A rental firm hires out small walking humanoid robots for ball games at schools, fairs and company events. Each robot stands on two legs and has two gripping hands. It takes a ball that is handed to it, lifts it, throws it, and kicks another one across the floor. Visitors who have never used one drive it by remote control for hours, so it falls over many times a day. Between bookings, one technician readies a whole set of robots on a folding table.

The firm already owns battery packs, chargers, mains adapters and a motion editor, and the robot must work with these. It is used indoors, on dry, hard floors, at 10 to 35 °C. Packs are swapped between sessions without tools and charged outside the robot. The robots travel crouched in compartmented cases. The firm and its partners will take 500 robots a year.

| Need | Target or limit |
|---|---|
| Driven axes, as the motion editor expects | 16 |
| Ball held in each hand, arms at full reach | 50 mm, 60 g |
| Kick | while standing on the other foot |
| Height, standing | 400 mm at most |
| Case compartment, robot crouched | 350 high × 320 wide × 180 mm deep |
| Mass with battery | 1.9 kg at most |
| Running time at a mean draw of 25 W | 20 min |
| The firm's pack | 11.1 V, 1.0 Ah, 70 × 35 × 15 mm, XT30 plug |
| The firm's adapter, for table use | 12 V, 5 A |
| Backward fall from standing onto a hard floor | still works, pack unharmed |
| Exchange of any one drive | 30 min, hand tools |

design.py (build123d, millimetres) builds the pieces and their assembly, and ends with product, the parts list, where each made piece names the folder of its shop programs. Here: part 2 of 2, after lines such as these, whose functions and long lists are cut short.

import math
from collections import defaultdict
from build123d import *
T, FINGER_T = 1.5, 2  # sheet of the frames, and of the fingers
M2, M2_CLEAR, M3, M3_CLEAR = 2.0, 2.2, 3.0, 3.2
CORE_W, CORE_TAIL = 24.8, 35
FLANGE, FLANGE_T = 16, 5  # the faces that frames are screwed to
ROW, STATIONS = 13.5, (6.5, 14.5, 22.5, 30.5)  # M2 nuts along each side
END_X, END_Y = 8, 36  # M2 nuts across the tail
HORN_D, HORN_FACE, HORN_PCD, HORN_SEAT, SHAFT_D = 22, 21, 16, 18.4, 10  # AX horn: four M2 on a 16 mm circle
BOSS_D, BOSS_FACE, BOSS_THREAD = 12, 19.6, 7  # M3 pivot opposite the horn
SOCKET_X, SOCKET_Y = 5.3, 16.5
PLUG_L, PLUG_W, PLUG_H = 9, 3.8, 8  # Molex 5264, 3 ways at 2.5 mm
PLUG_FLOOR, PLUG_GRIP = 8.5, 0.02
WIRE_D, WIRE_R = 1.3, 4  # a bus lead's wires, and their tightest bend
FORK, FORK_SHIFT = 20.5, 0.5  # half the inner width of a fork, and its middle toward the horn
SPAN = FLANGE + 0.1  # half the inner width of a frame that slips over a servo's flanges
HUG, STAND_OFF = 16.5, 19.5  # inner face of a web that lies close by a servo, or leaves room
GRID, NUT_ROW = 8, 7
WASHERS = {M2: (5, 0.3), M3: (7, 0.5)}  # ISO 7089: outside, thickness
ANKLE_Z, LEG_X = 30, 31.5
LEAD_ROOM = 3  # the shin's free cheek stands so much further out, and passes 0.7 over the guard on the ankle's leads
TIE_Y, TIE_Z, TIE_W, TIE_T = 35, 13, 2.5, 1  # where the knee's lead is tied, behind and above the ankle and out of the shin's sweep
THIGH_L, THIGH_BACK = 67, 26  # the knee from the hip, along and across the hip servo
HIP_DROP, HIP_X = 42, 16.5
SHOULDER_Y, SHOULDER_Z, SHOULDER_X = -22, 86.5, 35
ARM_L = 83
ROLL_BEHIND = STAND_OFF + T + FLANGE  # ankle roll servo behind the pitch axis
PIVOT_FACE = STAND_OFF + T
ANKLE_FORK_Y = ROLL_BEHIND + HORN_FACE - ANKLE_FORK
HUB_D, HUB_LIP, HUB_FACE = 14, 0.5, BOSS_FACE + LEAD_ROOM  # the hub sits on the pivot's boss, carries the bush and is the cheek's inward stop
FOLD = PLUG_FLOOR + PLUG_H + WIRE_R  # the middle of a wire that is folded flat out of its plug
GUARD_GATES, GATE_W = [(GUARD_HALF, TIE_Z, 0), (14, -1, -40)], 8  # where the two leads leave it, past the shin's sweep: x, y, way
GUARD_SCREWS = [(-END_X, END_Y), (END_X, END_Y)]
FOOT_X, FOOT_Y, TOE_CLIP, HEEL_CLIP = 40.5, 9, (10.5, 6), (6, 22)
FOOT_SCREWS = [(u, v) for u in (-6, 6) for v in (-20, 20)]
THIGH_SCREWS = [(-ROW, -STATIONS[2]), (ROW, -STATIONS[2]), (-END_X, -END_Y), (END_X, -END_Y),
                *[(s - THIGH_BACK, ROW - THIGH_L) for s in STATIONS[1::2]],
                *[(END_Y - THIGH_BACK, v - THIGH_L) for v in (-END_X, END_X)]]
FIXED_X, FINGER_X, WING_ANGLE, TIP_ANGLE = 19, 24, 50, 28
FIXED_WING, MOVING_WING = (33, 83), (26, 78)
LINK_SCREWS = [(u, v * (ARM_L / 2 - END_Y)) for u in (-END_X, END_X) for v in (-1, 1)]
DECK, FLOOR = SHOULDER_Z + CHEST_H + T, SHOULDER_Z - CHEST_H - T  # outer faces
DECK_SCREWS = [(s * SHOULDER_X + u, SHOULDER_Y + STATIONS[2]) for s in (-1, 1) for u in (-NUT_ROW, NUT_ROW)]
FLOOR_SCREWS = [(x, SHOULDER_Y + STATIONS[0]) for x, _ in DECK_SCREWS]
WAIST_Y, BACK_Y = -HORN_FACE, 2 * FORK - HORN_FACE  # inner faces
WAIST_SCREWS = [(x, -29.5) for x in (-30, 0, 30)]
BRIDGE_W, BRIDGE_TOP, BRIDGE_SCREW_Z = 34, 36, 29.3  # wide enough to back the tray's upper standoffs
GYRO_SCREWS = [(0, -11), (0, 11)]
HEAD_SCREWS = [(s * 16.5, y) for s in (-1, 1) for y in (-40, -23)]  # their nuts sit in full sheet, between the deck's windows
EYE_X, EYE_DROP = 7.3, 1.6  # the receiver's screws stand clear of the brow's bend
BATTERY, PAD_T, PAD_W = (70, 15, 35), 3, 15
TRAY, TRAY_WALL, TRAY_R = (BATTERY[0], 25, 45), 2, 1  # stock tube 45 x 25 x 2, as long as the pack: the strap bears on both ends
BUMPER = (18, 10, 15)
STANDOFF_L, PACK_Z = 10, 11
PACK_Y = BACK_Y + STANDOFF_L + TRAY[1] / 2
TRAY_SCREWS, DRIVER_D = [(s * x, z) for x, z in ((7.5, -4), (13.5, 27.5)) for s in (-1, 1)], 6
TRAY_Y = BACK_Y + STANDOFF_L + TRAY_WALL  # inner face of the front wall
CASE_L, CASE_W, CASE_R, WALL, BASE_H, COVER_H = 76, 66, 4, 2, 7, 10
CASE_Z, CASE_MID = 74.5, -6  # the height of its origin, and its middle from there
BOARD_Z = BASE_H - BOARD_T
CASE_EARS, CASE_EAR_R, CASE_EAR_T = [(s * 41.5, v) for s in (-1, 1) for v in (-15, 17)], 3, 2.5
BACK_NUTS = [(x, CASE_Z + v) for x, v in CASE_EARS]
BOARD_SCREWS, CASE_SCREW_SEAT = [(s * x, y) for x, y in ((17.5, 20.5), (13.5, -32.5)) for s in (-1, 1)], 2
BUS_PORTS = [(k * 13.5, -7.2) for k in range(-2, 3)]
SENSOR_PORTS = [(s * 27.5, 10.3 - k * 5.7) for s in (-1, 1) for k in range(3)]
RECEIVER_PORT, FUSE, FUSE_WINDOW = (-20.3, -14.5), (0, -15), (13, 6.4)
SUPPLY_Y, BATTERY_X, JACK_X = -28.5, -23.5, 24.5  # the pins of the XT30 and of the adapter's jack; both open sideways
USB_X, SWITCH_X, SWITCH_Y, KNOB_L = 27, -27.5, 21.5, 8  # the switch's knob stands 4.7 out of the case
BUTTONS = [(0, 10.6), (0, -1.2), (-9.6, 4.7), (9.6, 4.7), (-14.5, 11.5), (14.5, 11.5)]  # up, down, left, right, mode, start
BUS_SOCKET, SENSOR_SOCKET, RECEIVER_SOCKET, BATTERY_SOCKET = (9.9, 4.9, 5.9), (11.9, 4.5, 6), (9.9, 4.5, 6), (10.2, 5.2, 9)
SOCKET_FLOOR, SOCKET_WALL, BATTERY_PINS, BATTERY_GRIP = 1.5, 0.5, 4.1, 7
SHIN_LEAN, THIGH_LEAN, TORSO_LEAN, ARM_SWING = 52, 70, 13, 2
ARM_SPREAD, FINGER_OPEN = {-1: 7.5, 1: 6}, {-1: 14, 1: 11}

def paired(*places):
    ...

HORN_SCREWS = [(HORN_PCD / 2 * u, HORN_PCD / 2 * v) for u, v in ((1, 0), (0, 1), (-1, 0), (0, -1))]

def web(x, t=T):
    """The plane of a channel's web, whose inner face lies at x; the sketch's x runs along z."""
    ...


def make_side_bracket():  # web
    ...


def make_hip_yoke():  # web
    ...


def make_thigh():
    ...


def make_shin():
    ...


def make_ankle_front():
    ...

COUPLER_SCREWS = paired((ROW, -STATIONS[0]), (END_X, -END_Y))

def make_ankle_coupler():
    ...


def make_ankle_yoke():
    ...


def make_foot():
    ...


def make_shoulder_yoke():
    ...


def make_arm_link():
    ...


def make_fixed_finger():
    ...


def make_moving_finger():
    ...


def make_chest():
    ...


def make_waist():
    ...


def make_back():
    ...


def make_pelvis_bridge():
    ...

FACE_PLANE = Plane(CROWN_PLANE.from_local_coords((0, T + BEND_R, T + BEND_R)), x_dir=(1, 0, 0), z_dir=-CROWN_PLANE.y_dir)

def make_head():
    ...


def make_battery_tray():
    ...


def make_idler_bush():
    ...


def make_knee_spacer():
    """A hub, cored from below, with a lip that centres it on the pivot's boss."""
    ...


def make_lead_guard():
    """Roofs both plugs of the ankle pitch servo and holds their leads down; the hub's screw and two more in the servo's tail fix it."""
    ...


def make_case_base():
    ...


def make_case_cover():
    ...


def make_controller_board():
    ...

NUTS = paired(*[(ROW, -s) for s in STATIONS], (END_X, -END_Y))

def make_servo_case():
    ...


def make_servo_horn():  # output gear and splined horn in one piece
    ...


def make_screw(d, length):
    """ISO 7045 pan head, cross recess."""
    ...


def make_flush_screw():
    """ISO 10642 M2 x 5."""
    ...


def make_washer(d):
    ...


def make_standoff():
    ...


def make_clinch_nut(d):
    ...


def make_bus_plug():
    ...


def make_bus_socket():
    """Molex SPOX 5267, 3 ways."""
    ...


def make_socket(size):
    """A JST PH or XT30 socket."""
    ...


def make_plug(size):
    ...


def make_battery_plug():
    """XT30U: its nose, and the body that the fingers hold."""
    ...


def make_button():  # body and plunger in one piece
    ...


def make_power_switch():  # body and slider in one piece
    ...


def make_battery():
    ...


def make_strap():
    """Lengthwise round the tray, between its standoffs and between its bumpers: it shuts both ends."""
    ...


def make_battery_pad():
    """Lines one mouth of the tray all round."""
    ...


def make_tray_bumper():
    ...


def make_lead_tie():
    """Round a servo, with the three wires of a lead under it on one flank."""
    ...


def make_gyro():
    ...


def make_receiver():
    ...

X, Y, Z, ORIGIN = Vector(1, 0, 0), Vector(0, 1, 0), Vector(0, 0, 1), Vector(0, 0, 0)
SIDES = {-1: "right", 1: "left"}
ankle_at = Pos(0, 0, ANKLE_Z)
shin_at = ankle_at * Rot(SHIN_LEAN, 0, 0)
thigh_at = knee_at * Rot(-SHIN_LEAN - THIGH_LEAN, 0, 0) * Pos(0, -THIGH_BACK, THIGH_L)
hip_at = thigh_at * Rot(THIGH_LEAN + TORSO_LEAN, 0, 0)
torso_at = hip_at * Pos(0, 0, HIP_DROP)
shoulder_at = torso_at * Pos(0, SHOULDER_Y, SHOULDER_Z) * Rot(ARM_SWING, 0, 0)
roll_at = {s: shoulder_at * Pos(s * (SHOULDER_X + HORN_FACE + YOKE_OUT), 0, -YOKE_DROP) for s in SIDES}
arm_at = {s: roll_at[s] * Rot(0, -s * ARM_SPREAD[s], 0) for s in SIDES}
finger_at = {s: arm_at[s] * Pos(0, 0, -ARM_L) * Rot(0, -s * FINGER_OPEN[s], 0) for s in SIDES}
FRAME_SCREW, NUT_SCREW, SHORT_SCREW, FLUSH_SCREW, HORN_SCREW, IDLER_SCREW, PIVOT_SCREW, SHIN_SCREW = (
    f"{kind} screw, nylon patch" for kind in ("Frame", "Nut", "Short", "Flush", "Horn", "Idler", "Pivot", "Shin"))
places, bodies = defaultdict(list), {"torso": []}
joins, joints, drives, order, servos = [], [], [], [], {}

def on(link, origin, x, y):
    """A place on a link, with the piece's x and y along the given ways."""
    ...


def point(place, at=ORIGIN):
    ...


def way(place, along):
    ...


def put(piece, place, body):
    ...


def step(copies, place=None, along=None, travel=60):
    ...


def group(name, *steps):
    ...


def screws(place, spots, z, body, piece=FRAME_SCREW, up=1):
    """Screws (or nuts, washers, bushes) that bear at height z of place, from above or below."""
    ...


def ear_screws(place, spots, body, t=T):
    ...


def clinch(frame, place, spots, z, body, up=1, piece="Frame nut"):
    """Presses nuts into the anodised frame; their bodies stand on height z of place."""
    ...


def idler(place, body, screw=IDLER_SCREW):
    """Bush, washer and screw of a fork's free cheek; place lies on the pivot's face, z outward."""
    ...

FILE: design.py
class Servo:
    """One axis: the case on one link, the horn on the other; out is the horn's way and tail the body's."""

    # Peak and speed are the stall and no-load figures at 12 V (7% less on the battery); rated is a fifth of the peak.
    KINDS = {"Arm": {"rated": 0.3, "peak": 1.5, "speed": 354}, "Leg": {"rated": 0.36, "peak": 1.8, "speed": 582}}

    def __init__(self, name, kind, link, origin, out, tail, case_body, horn_link, horn_body, sockets=(-1, 1)):
        self.name, self.body, self.horn_body = name, case_body, horn_body
        self.at = on(link, origin, out.cross(tail), -tail)
        self.back = self.at * Rot(180, 0, 0)
        self.horn_at = Location(Plane(self.at.position, x_dir=way(horn_link, Z), z_dir=way(link, out)))
        self.parts = [put(f"{kind} servo case", self.at, case_body), put(f"{kind} servo horn", self.horn_at, horn_body)]
        fitted = [screws(self.horn_at, [(0, 0)], HORN_SEAT, horn_body, HORN_SCREW)]
        plugs = [put("Bus plug", self.at * Pos(u * SOCKET_X, -SOCKET_Y, -PLUG_FLOOR) * Rot(0, 180, 0), case_body) for u in sockets]
        joins.extend([plug, self.parts[0], "press"] for plug in plugs)  # plugged in by hand and held by its friction lock
        self.unit = group(name + " servo", step(self.parts), *fitted, step(plugs, self.at, -Z, 12))
        drives.append({"joint": name, "by": self.parts, **self.KINDS[kind], "brake": False})
        servos[name] = self

    def joint(self, on_body, moves, axis, low, high, after=None):  # the limits are set in software
        joints.append({"name": self.name, "type": "hinge", "on": on_body, "moves": moves, "at": point(self.at), "axis": axis, "range": [low, high]})
        if after:
            joints[-1]["after"] = after

    def horn_screws(self, t=T):
        return screws(self.horn_at, HORN_SCREWS, HORN_FACE + t, self.horn_body)

    def fork_screws(self, t=T, screw=IDLER_SCREW, seat=BOSS_FACE):
        return [self.horn_screws(t), *idler(self.back * Pos(0, 0, seat), self.body, screw)]


def side_bracket(servo, link, toward, nuts, stations):
    """The steps that put a side bracket, with nuts at some stations of its web, on the flank of a servo."""
    at = Location(Plane(servo.at.position, x_dir=way(link, toward), z_dir=Vector(way(link, toward)).cross(Vector(way(servo.at, Y)))))
    frame = put("Side bracket", at, servo.body)
    bracket = group(frame.lower(), step(frame), clinch(frame, at * web(HUG).location, paired(*[(NUT_ROW, -s) for s in nuts]), T, servo.body))
    return [step(bracket, at, X, 20), *ear_screws(at, [(ROW, -s) for s in stations], servo.body)]


def build_leg(s):
    side, inward, mid = SIDES[s], X * -s, X * s * LEG_X
    hip, thigh, shin, ankle, foot = (f"{side} {link}" for link in ("hip", "thigh", "shin", "ankle", "foot"))
    fork = mid + inward * FORK_SHIFT
    hip_roll = Servo(f"{side} hip roll", "Leg", torso_at, X * s * HIP_X, -Y, -inward, hip, torso_at, "torso")
    hip_pitch = Servo(f"{side} hip pitch", "Leg", thigh_at, mid, inward, -Z, thigh, hip_at, hip)
    knee = Servo(f"{side} knee", "Leg", thigh_at, mid + Vector(0, THIGH_BACK, -THIGH_L), inward, -Y, thigh, shin_at, shin)
    ankle_pitch = Servo(f"{side} ankle pitch", "Leg", ankle_at, mid, inward, Z, ankle, shin_at, shin)
    ankle_roll = Servo(f"{side} ankle roll", "Leg", ankle_at, mid + Y * ROLL_BEHIND, Y, Z, ankle, ankle_at, foot, sockets=(s,))
    clear = {"right shoulder roll": 70, "left shoulder roll": 70, f"{SIDES[-s]} hip roll": 20}  # the hands and the other leg make way
    hip_roll.joint("torso", hip, way(torso_at, Y * -s), -15, 45, clear)  # + spreads the leg
    hip_pitch.joint(hip, thigh, [-1, 0, 0], -113, 25)  # + lifts the knee
    knee.joint(thigh, shin, [1, 0, 0], -84, 46)  # + bends it
    ankle_pitch.joint(shin, ankle, [-1, 0, 0], -77, 43)  # + lifts the toes
    ankle_roll.joint(ankle, foot, [0, -s, 0], -35, 35)

    bracket = side_bracket(hip_roll, torso_at, -Z, STATIONS[::2], STATIONS)
    at = on(hip_at, fork, Z, Y)
    hip_block = group(hip, step(hip_roll.unit), *bracket, step(put("Hip yoke", at, hip), at, -X, 30),
                      screws(hip_at * Pos(fork), paired((GRID, -NUT_ROW), (GRID, NUT_ROW)), HIP_DROP - HUG - 2 * T, hip, NUT_SCREW, -1))

    at = on(thigh_at, mid, -Y, Z)
    thigh_block = group(thigh, step(put("Thigh", at, thigh)), step(hip_pitch.unit, at, Y), step(knee.unit, at, -X), *ear_screws(at, THIGH_SCREWS, thigh),
                        step(put("Knee spacer", knee.back, thigh), knee.back, Z, 12))

    rear, front = on(ankle_at, mid, Y, -Z), on(ankle_at, mid, -Y, -Z)
    pivot = ankle_at * Pos(mid - Y * PIVOT_FACE) * Rot(90, 0, 0)
    frame = put("Ankle front", front, ankle)
    front_frame = group(f"{side} ankle front", step(frame), clinch(frame, pivot, [(0, 0)], -T, ankle, -1, "Pivot nut"))
    tie = put("Lead tie", on(ankle_at, mid + Y * TIE_Y, -inward, -Z), ankle)
    joins.append([tie, ankle_roll.parts[0], "tie"])
    ankle_block = group(ankle, step(ankle_roll.unit), step(put("Ankle coupler", rear, ankle), rear, -X, 20),
                        screws(ankle_roll.at, COUPLER_SCREWS, -FLANGE - T, ankle, up=-1),
                        step(ankle_pitch.unit, rear, -X, 30), *ear_screws(rear, [(ROW, -v) for v in STATIONS[1:]], ankle),
                        step(front_frame, front, X, 30), *ear_screws(front, [(ROW, -v) for v in STATIONS[::3]], ankle),
                        step(put("Lead guard", ankle_pitch.back, ankle), ankle_pitch.back, Z, 12), screws(ankle_pitch.back, GUARD_SCREWS, FLANGE + T, ankle),
                        {"put": [tie], "in_place": "tied"})

    at = on(ankle_at, mid + Y * ANKLE_FORK_Y, -Z, X)
    frame, under = put("Ankle yoke", at, foot), Pos(mid + Y * ANKLE_FORK_Y)
    sole = group(foot, step(frame), clinch(frame, under, FOOT_SCREWS, 2 * T, foot), step(put("Foot", Pos(s * FOOT_X, FOOT_Y, 0), foot), at, X, 20),
                 screws(under, FOOT_SCREWS, 0, foot, FLUSH_SCREW, -1))

    at = on(shin_at, fork - inward * LEAD_ROOM / 2, -Y, Z)
    leg = group(f"{side} leg", step(ankle_block), step(sole, ankle_at, -Z), ankle_roll.horn_screws(), *idler(pivot, ankle, PIVOT_SCREW),
                step(put("Shin", at, shin), at, Y), *ankle_pitch.fork_screws(T, SHIN_SCREW, HUB_FACE),
                step(thigh_block, ankle_at, Z), *knee.fork_screws(T, SHIN_SCREW, HUB_FACE),
                step(hip_block, hip_at, Z), *hip_pitch.fork_screws())
    return lambda: [step(leg, torso_at, -Z + X * s, 60), *hip_roll.fork_screws()]


def build_arm(s):
    side, out = SIDES[s], X * s
    shoulder, arm, finger = f"{side} shoulder", f"{side} arm", f"{side} finger"
    pitch = Servo(f"{side} shoulder pitch", "Arm", torso_at, Vector(s * SHOULDER_X, SHOULDER_Y, SHOULDER_Z), out, Y, "torso", shoulder_at, shoulder)
    roll = Servo(f"{side} shoulder roll", "Arm", arm_at[s], Y * FORK_SHIFT, -Y, -Z, arm, shoulder_at, shoulder)
    grip = Servo(f"{side} gripper", "Arm", arm_at[s], Y * FORK_SHIFT - Z * ARM_L, Y * -s, Z, arm, finger_at[s], finger, sockets=(1,))
    pitch.joint("torso", shoulder, [-1, 0, 0], ARM_SWING - 150, ARM_SWING + 150)  # + swings the arm forward; all of the potentiometer's 300
    roll.joint(shoulder, arm, way(shoulder_at, Y * -s), -10 - ARM_SPREAD[s], 150 - ARM_SPREAD[s], {f"{side} shoulder pitch": 90})  # + spreads it
    grip.joint(arm, finger, way(shoulder_at, Y * -s), -19 - FINGER_OPEN[s], 35 - FINGER_OPEN[s])  # + opens it; shut, the tips all but touch

    brackets = [fitted for up, nuts in ((1, STATIONS[2]), (-1, STATIONS[0])) for fitted in side_bracket(pitch, torso_at, Z * up, [nuts], STATIONS[::3])]
    shoulder_block = group(f"{side} shoulder drive", step(pitch.unit), *brackets)

    links = []
    for face in (-1, 1):
        at = on(arm_at[s], Y * (FORK_SHIFT + face * FLANGE) - Z * ARM_L / 2, X * -face, Z)
        spots = {up: [p for p in LINK_SCREWS if p[1] * up > 0] for up in (1, -1)}
        links.append([step(put("Arm link", at, arm), at, Z, 20), screws(at, spots[1], T, arm), screws(at, spots[-1], T, arm)])
    fixed = on(arm_at[s], Y * FORK_SHIFT - Z * ARM_L, -out, -Z)
    moving = on(finger_at[s], Y * (FORK_SHIFT - s * FORK_SHIFT), out, -Z)
    limb = group(arm, step(roll.unit), *links[0][:2], *links[1][:2], step(grip.unit, arm_at[s], -Z, 30), links[0][2], links[1][2],
                 step(put("Fixed finger", fixed, arm), fixed, X, 30), *ear_screws(fixed, [(ROW, -v) for v in STATIONS[:3]], arm, FINGER_T),
                 step(put("Moving finger", moving, finger), moving, X, 50), *grip.fork_screws(FINGER_T))
    yoke = on(roll_at[s], ORIGIN, -out, Z)
    return shoulder_block, lambda: [step(put("Shoulder yoke", yoke, shoulder), yoke, -X, 30), pitch.horn_screws(), step(limb, roll_at[s], out - Z), *roll.fork_screws()]


case_at = on(torso_at, Vector(0, BACK_Y + T, CASE_Z), -X, Z)
battery_port_at = on(case_at, Vector(BATTERY_X - BATTERY_PINS, SUPPLY_Y, BASE_H + BATTERY_SOCKET[1] / 2), -Y, Z)
PLUGS = {"Bus": BUS_PORTS[:2] + BUS_PORTS[3:], "Sensor": SENSOR_PORTS[::3], "Receiver": [RECEIVER_PORT]}


def build_controller():
    """Gives the closed controller, and the steps that plug the leads in."""
    board, parts, plugs = put("Controller board", case_at * Pos(0, 0, BOARD_Z), "torso"), [], []
    for kind, spots in (("Bus", BUS_PORTS), ("Sensor", SENSOR_PORTS), ("Receiver", [RECEIVER_PORT])):
        for spot in spots:
            parts.append(put(kind + " socket", case_at * Pos(*spot, BASE_H), "torso"))
            if spot in PLUGS[kind]:
                plugs.append(put(kind + " plug", case_at * Pos(*spot, BASE_H + SOCKET_FLOOR), "torso"))
                joins.append([plugs[-1], parts[-1], "press"])  # plugged in by hand
    parts.append(put("Battery socket", battery_port_at, "torso"))
    supply = put("Battery plug", battery_port_at * Pos(0, 0, SOCKET_FLOOR), "torso")
    joins.append([supply, parts[-1], "press"])  # plugged in by hand
    parts += [put("Button", case_at * Pos(*spot, BASE_H), "torso") for spot in BUTTONS]
    parts.append(put("Power switch", case_at * Pos(SWITCH_X, SWITCH_Y, BASE_H), "torso"))
    joins.extend([part, board, "solder"] for part in parts)
    fitted = group("board", step(board), step(parts, case_at, Z, 15))
    closed = group("controller", step(put("Case base", case_at, "torso")), step(fitted, case_at, Z, 20),
                   step(put("Case cover", case_at, "torso"), case_at, Z, 20),
                   screws(case_at, BOARD_SCREWS, CASE_SCREW_SEAT, "torso", "Case screw", up=-1))
    return closed, [step(plugs, case_at, Z, 20), step(supply, battery_port_at, Z, 15)]


def build_robot():
    controller, plugging = build_controller()
    legs, arms = [build_leg(s) for s in SIDES], [build_arm(s) for s in SIDES]
    across = torso_at * Rot(90, 0, 0)  # x across, y up, z to the front
    face = torso_at * FACE_PLANE.location * Pos(0, 0, T)
    head = group("head", step(put("Head", torso_at, "torso")), step(put("Receiver", face, "torso"), face, Z, 40),
                 screws(face, paired((EYE_X, EYE_DROP)), T, "torso", SHORT_SCREW))
    bridge_top = torso_at * Pos(0, -FORK_SHIFT, BRIDGE_TOP)
    frame = put("Pelvis bridge", on(torso_at, Vector(0, -FORK_SHIFT, BRIDGE_SCREW_Z), Z, X), "torso")
    bridge = group("pelvis bridge", step(frame), clinch(frame, bridge_top, GYRO_SCREWS, -T, "torso", -1),
                   *[clinch(frame, across, paired((GRID, BRIDGE_SCREW_Z)), up * T - y, "torso", up) for y, up in ((WAIST_Y, -1), (BACK_Y, 1))],
                   step(put("Gyro", bridge_top, "torso"), torso_at, Z, 20), screws(bridge_top, GYRO_SCREWS, 2, "torso", NUT_SCREW))
    frame, tray = put("Back", torso_at, "torso"), put("Battery tray", torso_at, "torso")
    back = group("back", step(frame), clinch(frame, across, BACK_NUTS, -BACK_Y, "torso"), clinch(frame, across, TRAY_SCREWS, -BACK_Y, "torso", piece="Tray standoff"))
    pack = torso_at * Pos(0, PACK_Y, PACK_Z)
    pads = {s: put("Battery pad", pack * Pos(s * (BATTERY[0] - PAD_W) / 2, 0, 0), "torso") for s in SIDES}
    bumpers = [put("Tray bumper", pack * Pos(u * (TRAY[0] - BUMPER[0]) / 2, (TRAY[1] + BUMPER[1]) / 2, v * ((TRAY[2] - BUMPER[2]) / 2 - TRAY_R)), "torso")
               for u in (-1, 1) for v in (-1, 1)]
    joins.extend([pad, tray, "glue"] for pad in [*pads.values(), *bumpers])  # by their own adhesive
    lined = group("battery tray", step(tray), *[step(pad, torso_at, X * s, 20) for s, pad in pads.items()], step(bumpers, torso_at, Y, 12))
    chest = put("Chest", torso_at, "torso")
    battery, strap = put("Battery", pack, "torso"), put("Battery strap", pack, "torso")
    joins.extend([[strap, battery, "tie"], [strap, tray, "tie"]])  # closed by its hook-and-loop lap
    ends = [(SHOULDER_Y + END_Y, SHOULDER_Z + v) for v in (-END_X, END_X)]
    order.extend([
        step(chest),
        clinch(chest, torso_at, WAIST_SCREWS, FLOOR + T, "torso"),
        clinch(chest, torso_at, HEAD_SCREWS, DECK - T, "torso", -1),
        step(head, torso_at, Z, 20),
        screws(torso_at, HEAD_SCREWS, DECK + T, "torso", NUT_SCREW),
        *[step(drive, torso_at, Y) for drive, _ in arms],
        screws(torso_at, DECK_SCREWS, DECK, "torso", NUT_SCREW),
        screws(torso_at, FLOOR_SCREWS, FLOOR, "torso", NUT_SCREW, -1),
        step(put("Waist", torso_at, "torso"), torso_at, -Z, 20),
        screws(torso_at, WAIST_SCREWS, FLOOR - T, "torso", NUT_SCREW, -1),
        step(bridge, torso_at, Y, 30),
        screws(across, paired((GRID, BRIDGE_SCREW_Z)), T - WAIST_Y, "torso", NUT_SCREW),
        step(back, torso_at, Y, 30),
        screws(across, paired((GRID, BRIDGE_SCREW_Z)), -BACK_Y - T, "torso", NUT_SCREW, -1),
        *[screws(on(torso_at, ORIGIN, Y, Z), ends, s * (SHOULDER_X + SPAN + T), "torso", up=s) for s in SIDES],
        *[fitted for leg in legs for fitted in leg()],
        *[fitted for _, arm in arms for fitted in arm()],
        step(controller, case_at, Z, 20),
        screws(case_at, CASE_EARS, CASE_EAR_T, "torso", "Ear washer"),
        screws(case_at, CASE_EARS, CASE_EAR_T + WASHERS[M2][1], "torso"),
        step(lined, torso_at, Y, 20),
        {**screws(across, TRAY_SCREWS, -TRAY_Y, "torso", FLUSH_SCREW, -1), "travel": 40},
        step(battery, torso_at, X, 80),
        {"put": [strap], "in_place": "tied"},
        *plugging,
    ])


build_robot()


# ---------------------------------------------------------------- leads
def socket_of(servo, link, toward):
    """The one of a servo's two plugs that lies toward that way: body, place, way out, way across its wires."""
    at = max((servo.at * Pos(u * SOCKET_X, -SOCKET_Y, -PLUG_FLOOR - PLUG_H) for u in (-1, 1)), key=lambda p: p.position.dot(Vector(way(link, toward))))
    return servo.body, at.position, Vector(way(at, -Z)), Vector(way(at, X))


def port(spot, height):
    return "torso", Vector(point(case_at, (*spot, BASE_H + SOCKET_FLOOR + height))), Vector(way(case_at, Z)), Vector(way(case_at, X))


def bows(body, link, side, *spots):
    """Points along a lead: x, y, z and, where the lead is laid to a set way, that way."""
    return [(body, Vector(point(link, (side * x, y, z))), *(Vector(way(link, (side * u, v, w))).normalized() for u, v, w in along)) for x, y, z, *along in spots]


def carried(row, ways):
    """The way across a flat lead at each point along it, without twist."""
    rows = [row]
    for along in ways[1:]:
        rows.append((rows[-1] - along * rows[-1].dot(along)).normalized())
    return rows


def lead(start, between, end, d=WIRE_D, pitch=2.5, colours=("black",) * 3, twist=None):
    """The wires of one lead, side by side from plug to plug; it twists half way, or before the point numbered twist."""
    stops = [start[:2], *between, end[:2]]
    ways = [start[2], *(b[2] if b[2:] else ((b[1] - a[1]).normalized() + (c[1] - b[1]).normalized()).normalized()
                        for a, b, c in zip(stops, stops[1:], stops[2:])), -end[2]]
    first, last, middle = carried(start[3], ways), carried(end[3], ways[::-1])[::-1], twist or len(ways) // 2
    rows = first[:middle] + [row * math.copysign(1, last[middle].dot(first[middle])) for row in last[middle:]]
    gaps = [pitch if min((at - plug[1]).length for plug in (start, end)) < 1.5 * WIRE_R else d + 0.2 for _, at, *_ in stops]
    return [{"d": d, "finish": colour + " rubber",
             "through": [[body, [round(v, 2) for v in at + row * gap * (k - (len(colours) - 1) / 2)], [round(v, 3) for v in along]]
                         for (body, at, *_), along, row, gap in zip(stops, ways, rows, gaps)]}
            for k, colour in enumerate(colours)]


def leg_leads(s):
    hip, thigh, shin, ankle = (f"{SIDES[s]} {link}" for link in ("hip", "thigh", "shin", "ankle"))
    hip_roll, hip_pitch, knee, ankle_pitch, ankle_roll = (servos[f"{SIDES[s]} {axis}"]
                                                          for axis in ("hip roll", "hip pitch", "knee", "ankle pitch", "ankle roll"))
    # Both leads of the ankle pitch servo are folded flat under its guard, and leave that by its rear gates, which the shin's cheek never reaches.
    # The one from the knee comes in through the tie; the one to the roll servo runs round the nose and up between the two cases.
    flat, tied, down, up, ahead = LEG_X + FOLD, LEG_X + (CORE_W + WIRE_D) / 2, (0, 0, -1), (0, 0, 1), (0, -1, 0)
    upper_gate, lower_gate = (gate[:2] for gate in GUARD_GATES)
    return [*lead(port(BUS_PORTS[2 - 2 * s], PLUG_H), bows("torso", torso_at, s, (32, 46, 61), (43, 45, 38), (52, 38, 19))  # inside the arm's swing
                  + bows(hip, torso_at, s, (59, 28, 9), (54, 23, 4), (42, 23, 5)),
                  socket_of(hip_roll, torso_at, Z)),
            *lead(socket_of(hip_roll, torso_at, -Z), bows(hip, torso_at, s, (42, 24, -6), (55, 25, -8), (61, 22, -16), (58, 12, -26))
                  + bows(thigh, thigh_at, s, (59, -7, 2), (64, -4, -11), (57, -5, -17)),
                  socket_of(hip_pitch, thigh_at, -Y)),
            *lead(socket_of(hip_pitch, thigh_at, Y), bows(thigh, thigh_at, s, (56, 2, -22), (58, -13, -33), (48, -22, -44), (37, -22, -53),
                                                        (32, -12, -53), (35, -1, -46), (46, -1, -45), (54, 2, -49), (55, 7, -58)),
                  socket_of(knee, thigh_at, Z)),
            *lead(socket_of(knee, thigh_at, -Z), bows(thigh, thigh_at, s, (61, 9, -72)) + bows(shin, shin_at, s, (64, 7, 58), (61, 7, 30))
                  + bows(ankle, ankle_at, s, (61, 26, TIE_Z - 2), (58, TIE_Y + 1.5, TIE_Z, (0, 1, 0)), (51, TIE_Y + 7.5, TIE_Z, (-1, 0, 0)),
                         (tied, TIE_Y, TIE_Z, ahead), (flat - 3.5, 26.5, TIE_Z, (1, -1, 0)), (flat, *upper_gate, ahead),
                         (flat, 15, 15.5), (flat, 9.5, 23.5), (flat, 2.5, 27.5, ahead), (flat, -1.5, 26), (flat, -SOCKET_X, SOCKET_Y + WIRE_R, down)),
                  socket_of(ankle_pitch, ankle_at, -Y), twist=4),
            *lead(socket_of(ankle_pitch, ankle_at, Y),
                  bows(ankle, ankle_at, s, (flat, SOCKET_X, SOCKET_Y - WIRE_R, down), (flat, 8.5, 5.5), (flat, *lower_gate, (0, 2, -3)),
                       (49, 15.5, -7), (42.5, 15.5, -6.5), (38, 15, 0), (LEG_X + SOCKET_X, ROLL_BEHIND - FOLD, SOCKET_Y - WIRE_R, up)),
                  socket_of(ankle_roll, ankle_at, X * s), twist=7)]


def arm_leads(s):
    arm = f"{SIDES[s]} arm"
    pitch, roll, grip = (servos[f"{SIDES[s]} {axis}"] for axis in ("shoulder pitch", "shoulder roll", "gripper"))
    feed = bows("torso", torso_at, s, (12, 47, 76), (8, 44, 98), (6, 28, 107), (6, 12, 102), (9, 1, SHOULDER_Z + 5 - 5 * s))
    if s > 0:  # over the shoulder
        loop = bows("torso", torso_at, s, (8, -6, 98), (5, -5, 120), (16, 0, 135), (32, 10, 136), (52, 14, 125), (67, 16, 111), (71, 22, 92))
        forearm = bows(arm, arm_at[s], s, (-6, 26, -24), (-8, 28, -42), (-6, 26, -59))
    else:  # under the chest and up behind the shoulder
        loop = bows("torso", torso_at, s, (9, -3, 75), (13, 6, 62), (38, 12, 60), (55, 22, 70), (54, 26, 92), (57, 23, 105), (65, 22, 106), (70, 25, 90))
        forearm = bows(arm, arm_at[s], s, (-11, 25, -22), (-18.5, 16, -33), (-18, 2, -41.5), (-18.5, -10, -47.5), (-16, -22, -55), (-8, -25, -63))
    return [*lead(port(BUS_PORTS[2 - s], PLUG_H), feed, socket_of(pitch, torso_at, Z * -s)),
            *lead(socket_of(pitch, torso_at, Z * s), loop + bows(arm, arm_at[s], s, (4, 29, -8)), socket_of(roll, arm_at[s], X * s)),
            *lead(socket_of(roll, arm_at[s], X * -s), forearm, socket_of(grip, arm_at[s], X * -s))]


def torso_leads():
    def end(link, at, out, across):
        return "torso", Vector(point(link, at)), Vector(way(link, out)), Vector(way(link, across))

    face = torso_at * FACE_PLANE.location * Pos(0, 0, T)
    gyro = [wire for s in SIDES for wire in lead(end(torso_at, (s * 3, 3, BRIDGE_TOP + 9), Z, X),
                                                 bows("torso", torso_at, s, (2, 12, 66), (2, 15, 92), (2.5, 24, 108), (10, 42, 106), (24, 48, 92)),
                                                 port(SENSOR_PORTS[3 * (s < 0)], SENSOR_SOCKET[2] + 2), d=2, colours=("black",))]
    receiver = lead(end(face, (0, 17.5, 3.5), Y, X),
                    bows("torso", torso_at, 1, (0, -39, 108), (0, -22, 103), (0, 5, 107), (0, 27, 111), (0, 44, 100), (11, 48, 78)),
                    port(RECEIVER_PORT, RECEIVER_SOCKET[2] + 2), d=1, pitch=2, colours=("black",) * 4)
    battery = lead(end(torso_at, (BATTERY[0] / 2, PACK_Y, PACK_Z + 11), X, Z),  # short, and inside the arm's swing
                   bows("torso", torso_at, 1, (45, 38, PACK_Z + 14), (52, 32, 36)),
                   end(battery_port_at, (0, 0, BATTERY_SOCKET[2] + BATTERY_GRIP), Z, X), d=2, pitch=5, colours=("red", "black"))
    return gyro + receiver + battery


if __name__ == "__main__":
    case, horn = make_servo_case(), make_servo_horn()

    def copies(name, shape):
        return [place * shape for place in places[name]]

    assembly = Compound(children=[
        *copies("Chest", make_chest()),  # Chest
        *copies("Waist", make_waist()),  # Waist
        *copies("Back", make_back()),  # Back
        *copies("Pelvis bridge", make_pelvis_bridge()),  # Pelvis bridge
        *copies("Head", make_head()),  # Head
        *copies("Battery tray", make_battery_tray()),  # Battery tray
        *copies("Side bracket", make_side_bracket()),  # Side bracket
        *copies("Hip yoke", make_hip_yoke()),  # Hip yoke
        *copies("Thigh", make_thigh()),  # Thigh
        *copies("Shin", make_shin()),  # Shin
        *copies("Ankle front", make_ankle_front()),  # Ankle front
        *copies("Ankle coupler", make_ankle_coupler()),  # Ankle coupler
        *copies("Ankle yoke", make_ankle_yoke()),  # Ankle yoke
        *copies("Foot", make_foot()),  # Foot
        *copies("Shoulder yoke", make_shoulder_yoke()),  # Shoulder yoke
        *copies("Arm link", make_arm_link()),  # Arm link
        *copies("Fixed finger", make_fixed_finger()),  # Fixed finger
        *copies("Moving finger", make_moving_finger()),  # Moving finger
        *copies("Idler bush", make_idler_bush()),  # Idler bush
        *copies("Knee spacer", make_knee_spacer()),  # Knee spacer
        *copies("Lead guard", make_lead_guard()),  # Lead guard
        *copies("Case base", make_case_base()),  # Case base
        *copies("Case cover", make_case_cover()),  # Case cover
        *copies("Controller board", make_controller_board()),  # Controller board
        *copies("Bus socket", make_bus_socket()),  # Bus socket
        *copies("Sensor socket", make_socket(SENSOR_SOCKET)),  # Sensor socket
        *copies("Receiver socket", make_socket(RECEIVER_SOCKET)),  # Receiver socket
        *copies("Battery socket", make_socket(BATTERY_SOCKET)),  # Battery socket
        *copies("Sensor plug", make_plug(SENSOR_SOCKET)),  # Sensor plug
        *copies("Receiver plug", make_plug(RECEIVER_SOCKET)),  # Receiver plug
        *copies("Battery plug", make_battery_plug()),  # Battery plug
        *copies("Button", make_button()),  # Button
        *copies("Power switch", make_power_switch()),  # Power switch
        *copies("Case screw", make_screw(2.2, 9.5)),  # Case screw
        *copies("Arm servo case", case),  # Arm servo case
        *copies("Arm servo horn", horn),  # Arm servo horn
        *copies("Leg servo case", case),  # Leg servo case
        *copies("Leg servo horn", horn),  # Leg servo horn
        *copies("Bus plug", make_bus_plug()),  # Bus plug
        *copies("Battery", make_battery()),  # Battery
        *copies("Battery strap", make_strap()),  # Battery strap
        *copies("Battery pad", make_battery_pad()),  # Battery pad
        *copies("Tray bumper", make_tray_bumper()),  # Tray bumper
        *copies("Lead tie", make_lead_tie()),  # Lead tie
        *copies("Gyro", make_gyro()),  # Gyro
        *copies("Receiver", make_receiver()),  # Receiver
        *copies(FRAME_SCREW, make_screw(2, 6)),  # Frame screw, nylon patch
        *copies(NUT_SCREW, make_screw(2, 5)),  # Nut screw, nylon patch
        *copies(SHORT_SCREW, make_screw(2, 3)),  # Short screw, nylon patch
        *copies(FLUSH_SCREW, make_flush_screw()),  # Flush screw, nylon patch
        *copies(HORN_SCREW, make_screw(3, 6)),  # Horn screw, nylon patch
        *copies(IDLER_SCREW, make_screw(3, 10)),  # Idler screw, nylon patch
        *copies(PIVOT_SCREW, make_screw(3, 8)),  # Pivot screw, nylon patch
        *copies(SHIN_SCREW, make_screw(3, 12)),  # Shin screw, nylon patch
        *copies("Idler washer", make_washer(M3)),  # Idler washer
        *copies("Ear washer", make_washer(M2)),  # Ear washer
        *copies("Tray standoff", make_standoff()),  # Tray standoff
        *copies("Frame nut", make_clinch_nut(M2)),  # Frame nut
        *copies("Pivot nut", make_clinch_nut(M3)),  # Pivot nut
    ])

    def made(name, finish, material="aluminium 5052-H32"):
        return {"folder": name.lower().replace(" ", "_"), "material": material, "finish": finish}

    def both(axis, value):
        return {f"{side} {axis}": value for side in SIDES.values()}

    def leg(side, hip, knee, ankle, sway=0):
        """With sway the hips stand over the right foot, and the torso leans 3 degrees that way."""
        s = sway if side == "left" else -sway
        return {f"{side} hip pitch": hip, f"{side} knee": knee, f"{side} ankle pitch": ankle, f"{side} hip roll": 8 * s, f"{side} ankle roll": -11 * s}

    def tapped(d, start, end):
        return {"male": False, "d": d, "pitch": {M2: 0.4, M3: 0.5}[d], "from": list(start), "to": list(end)}

    DARK, BRIGHT, BLACK, IVORY = "#433d45 anodised", "#aab4c0 anodised", "#17181c plastic", "#d8d0bc plastic"
    case_threads = [tapped(M2, (u, v, s * FLANGE), (u, v, s * (FLANGE - FLANGE_T))) for u, v in NUTS for s in (-1, 1)]
    case_threads.append(tapped(M3, (0, 0, -BOSS_FACE), (0, 0, BOSS_THREAD - BOSS_FACE)))
    horn_threads = [tapped(M2, (u, v, HORN_FACE), (u, v, FLANGE + 0.2)) for u, v in HORN_SCREWS]
    horn_threads.append(tapped(M3, (0, 0, HORN_SEAT), (0, 0, HORN_SEAT - 8)))
    SERVOS = {"Arm": ("Dynamixel AX-12A bus servo 12 V 1.5 N m, 254:1, with potentiometer and M2 flange nuts", 54.6),
              "Leg": ("Dynamixel AX-18A bus servo 12 V 1.8 N m, 254:1, with potentiometer and M2 flange nuts", 55.9)}
    HORN_GRAMS = 2.5

    product = {
        "name": "Servo humanoid ball-control robot",
        "yearly": 500,
        "pieces": {
            **{name: made(name, DARK) for name in ("Chest", "Waist", "Back", "Pelvis bridge", "Head", "Side bracket", "Hip yoke",
                                                   "Thigh", "Shin", "Ankle coupler", "Ankle yoke", "Foot", "Shoulder yoke")},
            **{name: made(name, BRIGHT) for name in ("Ankle front", "Arm link", "Fixed finger", "Moving finger")},
            "Battery tray": made("Battery tray", DARK, "aluminium 6063-T6"),
            "Idler bush": made("Idler bush", "#b9bab8 plastic", "acetal (POM)"),
            **{name: made(name, BLACK, "acetal (POM)") for name in ("Knee spacer", "Lead guard")},
            **{name: made(name, "#9a9e9e plastic", "ABS") for name in ("Case base", "Case cover")},
            "Controller board": made("Controller board", "green plastic", "FR4"),
            **{f"{kind} {half}": {"bought": name.format(half), "finish": finish, "material": "PA6", "grams": grams}
               for half in ("socket", "plug") for kind, name, finish, grams in (
                ("Bus", "Molex SPOX {}, 3 ways at 2.5 mm, keyed, 3 A", IVORY, 0.3), ("Sensor", "JST PH {}, 5 ways, keyed", IVORY, 0.3),
                ("Receiver", "JST PH {}, 4 ways, keyed", IVORY, 0.3), ("Battery", "XT30 {}, keyed, 15 A", "#d8a820 plastic", 1))},
            "Button": {"bought": "tact switch 4.5 x 4.5 x 7, surface mount, 12 V 50 mA", "finish": BLACK, "grams": 0.3},
            "Power switch": {"bought": "slide switch SK12D07VG8, right-angle, 8 mm knob, 30 V 0.3 A", "finish": BLACK, "grams": 0.5},
            "Case screw": {"bought": "TAPPING 2.2x9.5", "finish": "zinc steel"},
            **{f"{kind} servo case": {"bought": name, "finish": BLACK, "material": "PA6-GF30", "grams": grams - HORN_GRAMS, "threads": case_threads}
               for kind, (name, grams) in SERVOS.items()},
            **{f"{kind} servo horn": {"bought": name, "finish": BLACK, "material": "PA6-GF30", "grams": HORN_GRAMS, "threads": horn_threads}
               for kind, (name, grams) in SERVOS.items()},
            "Battery": {"bought": "LiPo battery 3S 11.1 V 1.0 Ah with protection board, its thermistor and a JST XH 4-way balance socket", "finish": BLACK, "grams": 83},
            "Battery strap": {"bought": "hook-and-loop strap 10 x 2 x 250", "finish": "black fabric", "material": "fabric", "grams": 2},
            "Lead tie": {"bought": "cable tie 2.5 x 200, for bundles to 50", "finish": BLACK, "material": "PA6", "grams": 0.4, "flexible": True},
            "Battery pad": {"bought": "self-adhesive foam tape 15 x 3", "finish": "black foam", "material": "foam", "grams": 0.3},
            "Tray bumper": {"bought": "self-adhesive EVA foam tape 15 x 10, firm, 0.5 MPa at 25%", "finish": "black foam", "material": "foam", "grams": 0.5},

            "Gyro": {"bought": "two-axis gyro sensor module 5 V, 300 deg/s", "finish": "#3a3a3e plastic", "grams": 2.8},
            "Receiver": {"bought": "remote-control receiver module 3.3 V, serial", "finish": BLACK, "grams": 3},
            **{name: {"bought": standard, "finish": "zinc steel"} for name, standard in (
                (FRAME_SCREW, "ISO7045 M2x6"), (NUT_SCREW, "ISO7045 M2x5"), (SHORT_SCREW, "ISO7045 M2x3"), (FLUSH_SCREW, "ISO10642 M2x5"),
                (HORN_SCREW, "ISO7045 M3x6"), (IDLER_SCREW, "ISO7045 M3x10"), (PIVOT_SCREW, "ISO7045 M3x8"), (SHIN_SCREW, "ISO7045 M3x12"),
                ("Idler washer", "ISO7089 M3"), ("Ear washer", "ISO7089 M2"), ("Pivot nut", "CLINCH M3"))},
            "Frame nut": {"bought": "self-clinching nut S-M2-1", "finish": "zinc steel", "material": "steel", "threads": [tapped(M2, (0, 0, 1.5), (0, 0, -0.9))]},
            "Tray standoff": {"bought": "self-clinching standoff SO-M2-10", "finish": "zinc steel", "material": "steel", "threads": [tapped(M2, (0, 0, -STANDOFF_L), (0, 0, 0))]},
        },
        "bodies": bodies,
        "joins": joins,
        "joints": joints,
        "drives": drives,
        "balances": True,
        "tools": [{"on": f"Fixed finger-{k}", "at": point(arm_at[s], (-s * FIXED_X, 0, -ARM_L - sum(FIXED_WING) / 2)), "payload_kg": 0.06}
                  for k, s in enumerate(SIDES, 1)],
        # Rails: the battery, 11.1 V, or the adapter, 12 V 5 A, each through an ideal diode; then the 10 A fuse in its holder and the breaker,
        # which the power switch works and which is the stop, to the servo bus; from there each bus port through a 3 A resettable fuse of its own.
        # 5 V 0.2 A from the bus for the sensor ports; 3.3 V 0.1 A from that for the processor, the bus buffer and the receiver.
        # Lifting, throwing and kicking draw 2.2 A on the mean (25 W) and 3.5 A at most, which either source gives. With all sixteen servos at their
        # rated torque at once, a leg draws 2.5 A and an arm 1 A: these 7 A need the battery, and pass jack, diodes and fuse within their ratings.
        # Each servo holds its own H-bridge and potentiometer and cuts its torque on overload; there are no brakes or fans.
        # Bus leads: ground, supply and data, AWG 22. A port's fuse passes the short peaks of a step, and opens on a jammed limb or a shorted lead.
        # Bus ports 1 and 5: hip roll, hip pitch, knee, ankle pitch, ankle roll of the left and right leg (2.2 A stall each).
        # Bus ports 2 and 4: shoulder pitch, shoulder roll, gripper of the left and right arm (1.5 A stall each); port 3 is spare.
        # Sensor ports 1 and 4: the gyro's two axes. Serial port: the receiver in the head. XT30: the battery.
        # The pack is taken out to be charged, through its balance socket; its thermistor is read by its own protection board.
        # Each lead is laid in with its plugs; those of the gyro and the receiver end on the modules without a plug
        "cables": [wire for s in SIDES for wire in leg_leads(s) + arm_leads(s)] + torso_leads(),
        "order": order,
        "spec": {"grams": 1600, "volts": 11.1, "watts": 25, "run_hours": 0.33},
        "show": [{"move": {**leg("right", -45, -45, -21), **leg("left", -45, -45, -21), **both("shoulder pitch", 45), **both("gripper", 20)}, "seconds": 0.8},
                 {"move": both("gripper", -22), "seconds": 0.3},
                 {"move": both("shoulder pitch", 150), "seconds": 1},
                 {"move": {**both("shoulder pitch", 100), **both("gripper", 15)}, "seconds": 0.5},
                 {"move": {**leg("right", -32, -40, -16, 1), **leg("left", -43, -62, -27, 1), **both("shoulder pitch", 0),
                           "right shoulder roll": 85, "left shoulder roll": 15}, "seconds": 1},
                 {"move": leg("left", -25, -10, 5, 1), "seconds": 0.5},
                 {"move": {**leg("left", 0, -60, -45, 1), "left shoulder pitch": -30}, "seconds": 0.4},
                 {"move": {**leg("left", -20, -20, -5, 1), "left shoulder pitch": 0}, "seconds": 0.4},
                 {"move": leg("left", -43, -62, -27, 1), "seconds": 0.4},
                 {"move": {**leg("right", -32, -40, -16), **leg("left", -32, -40, -16), **both("shoulder roll", 15)}, "seconds": 0.6},
                 {"move": {joint["name"]: 0 for joint in joints}, "seconds": 0.6}],
    }
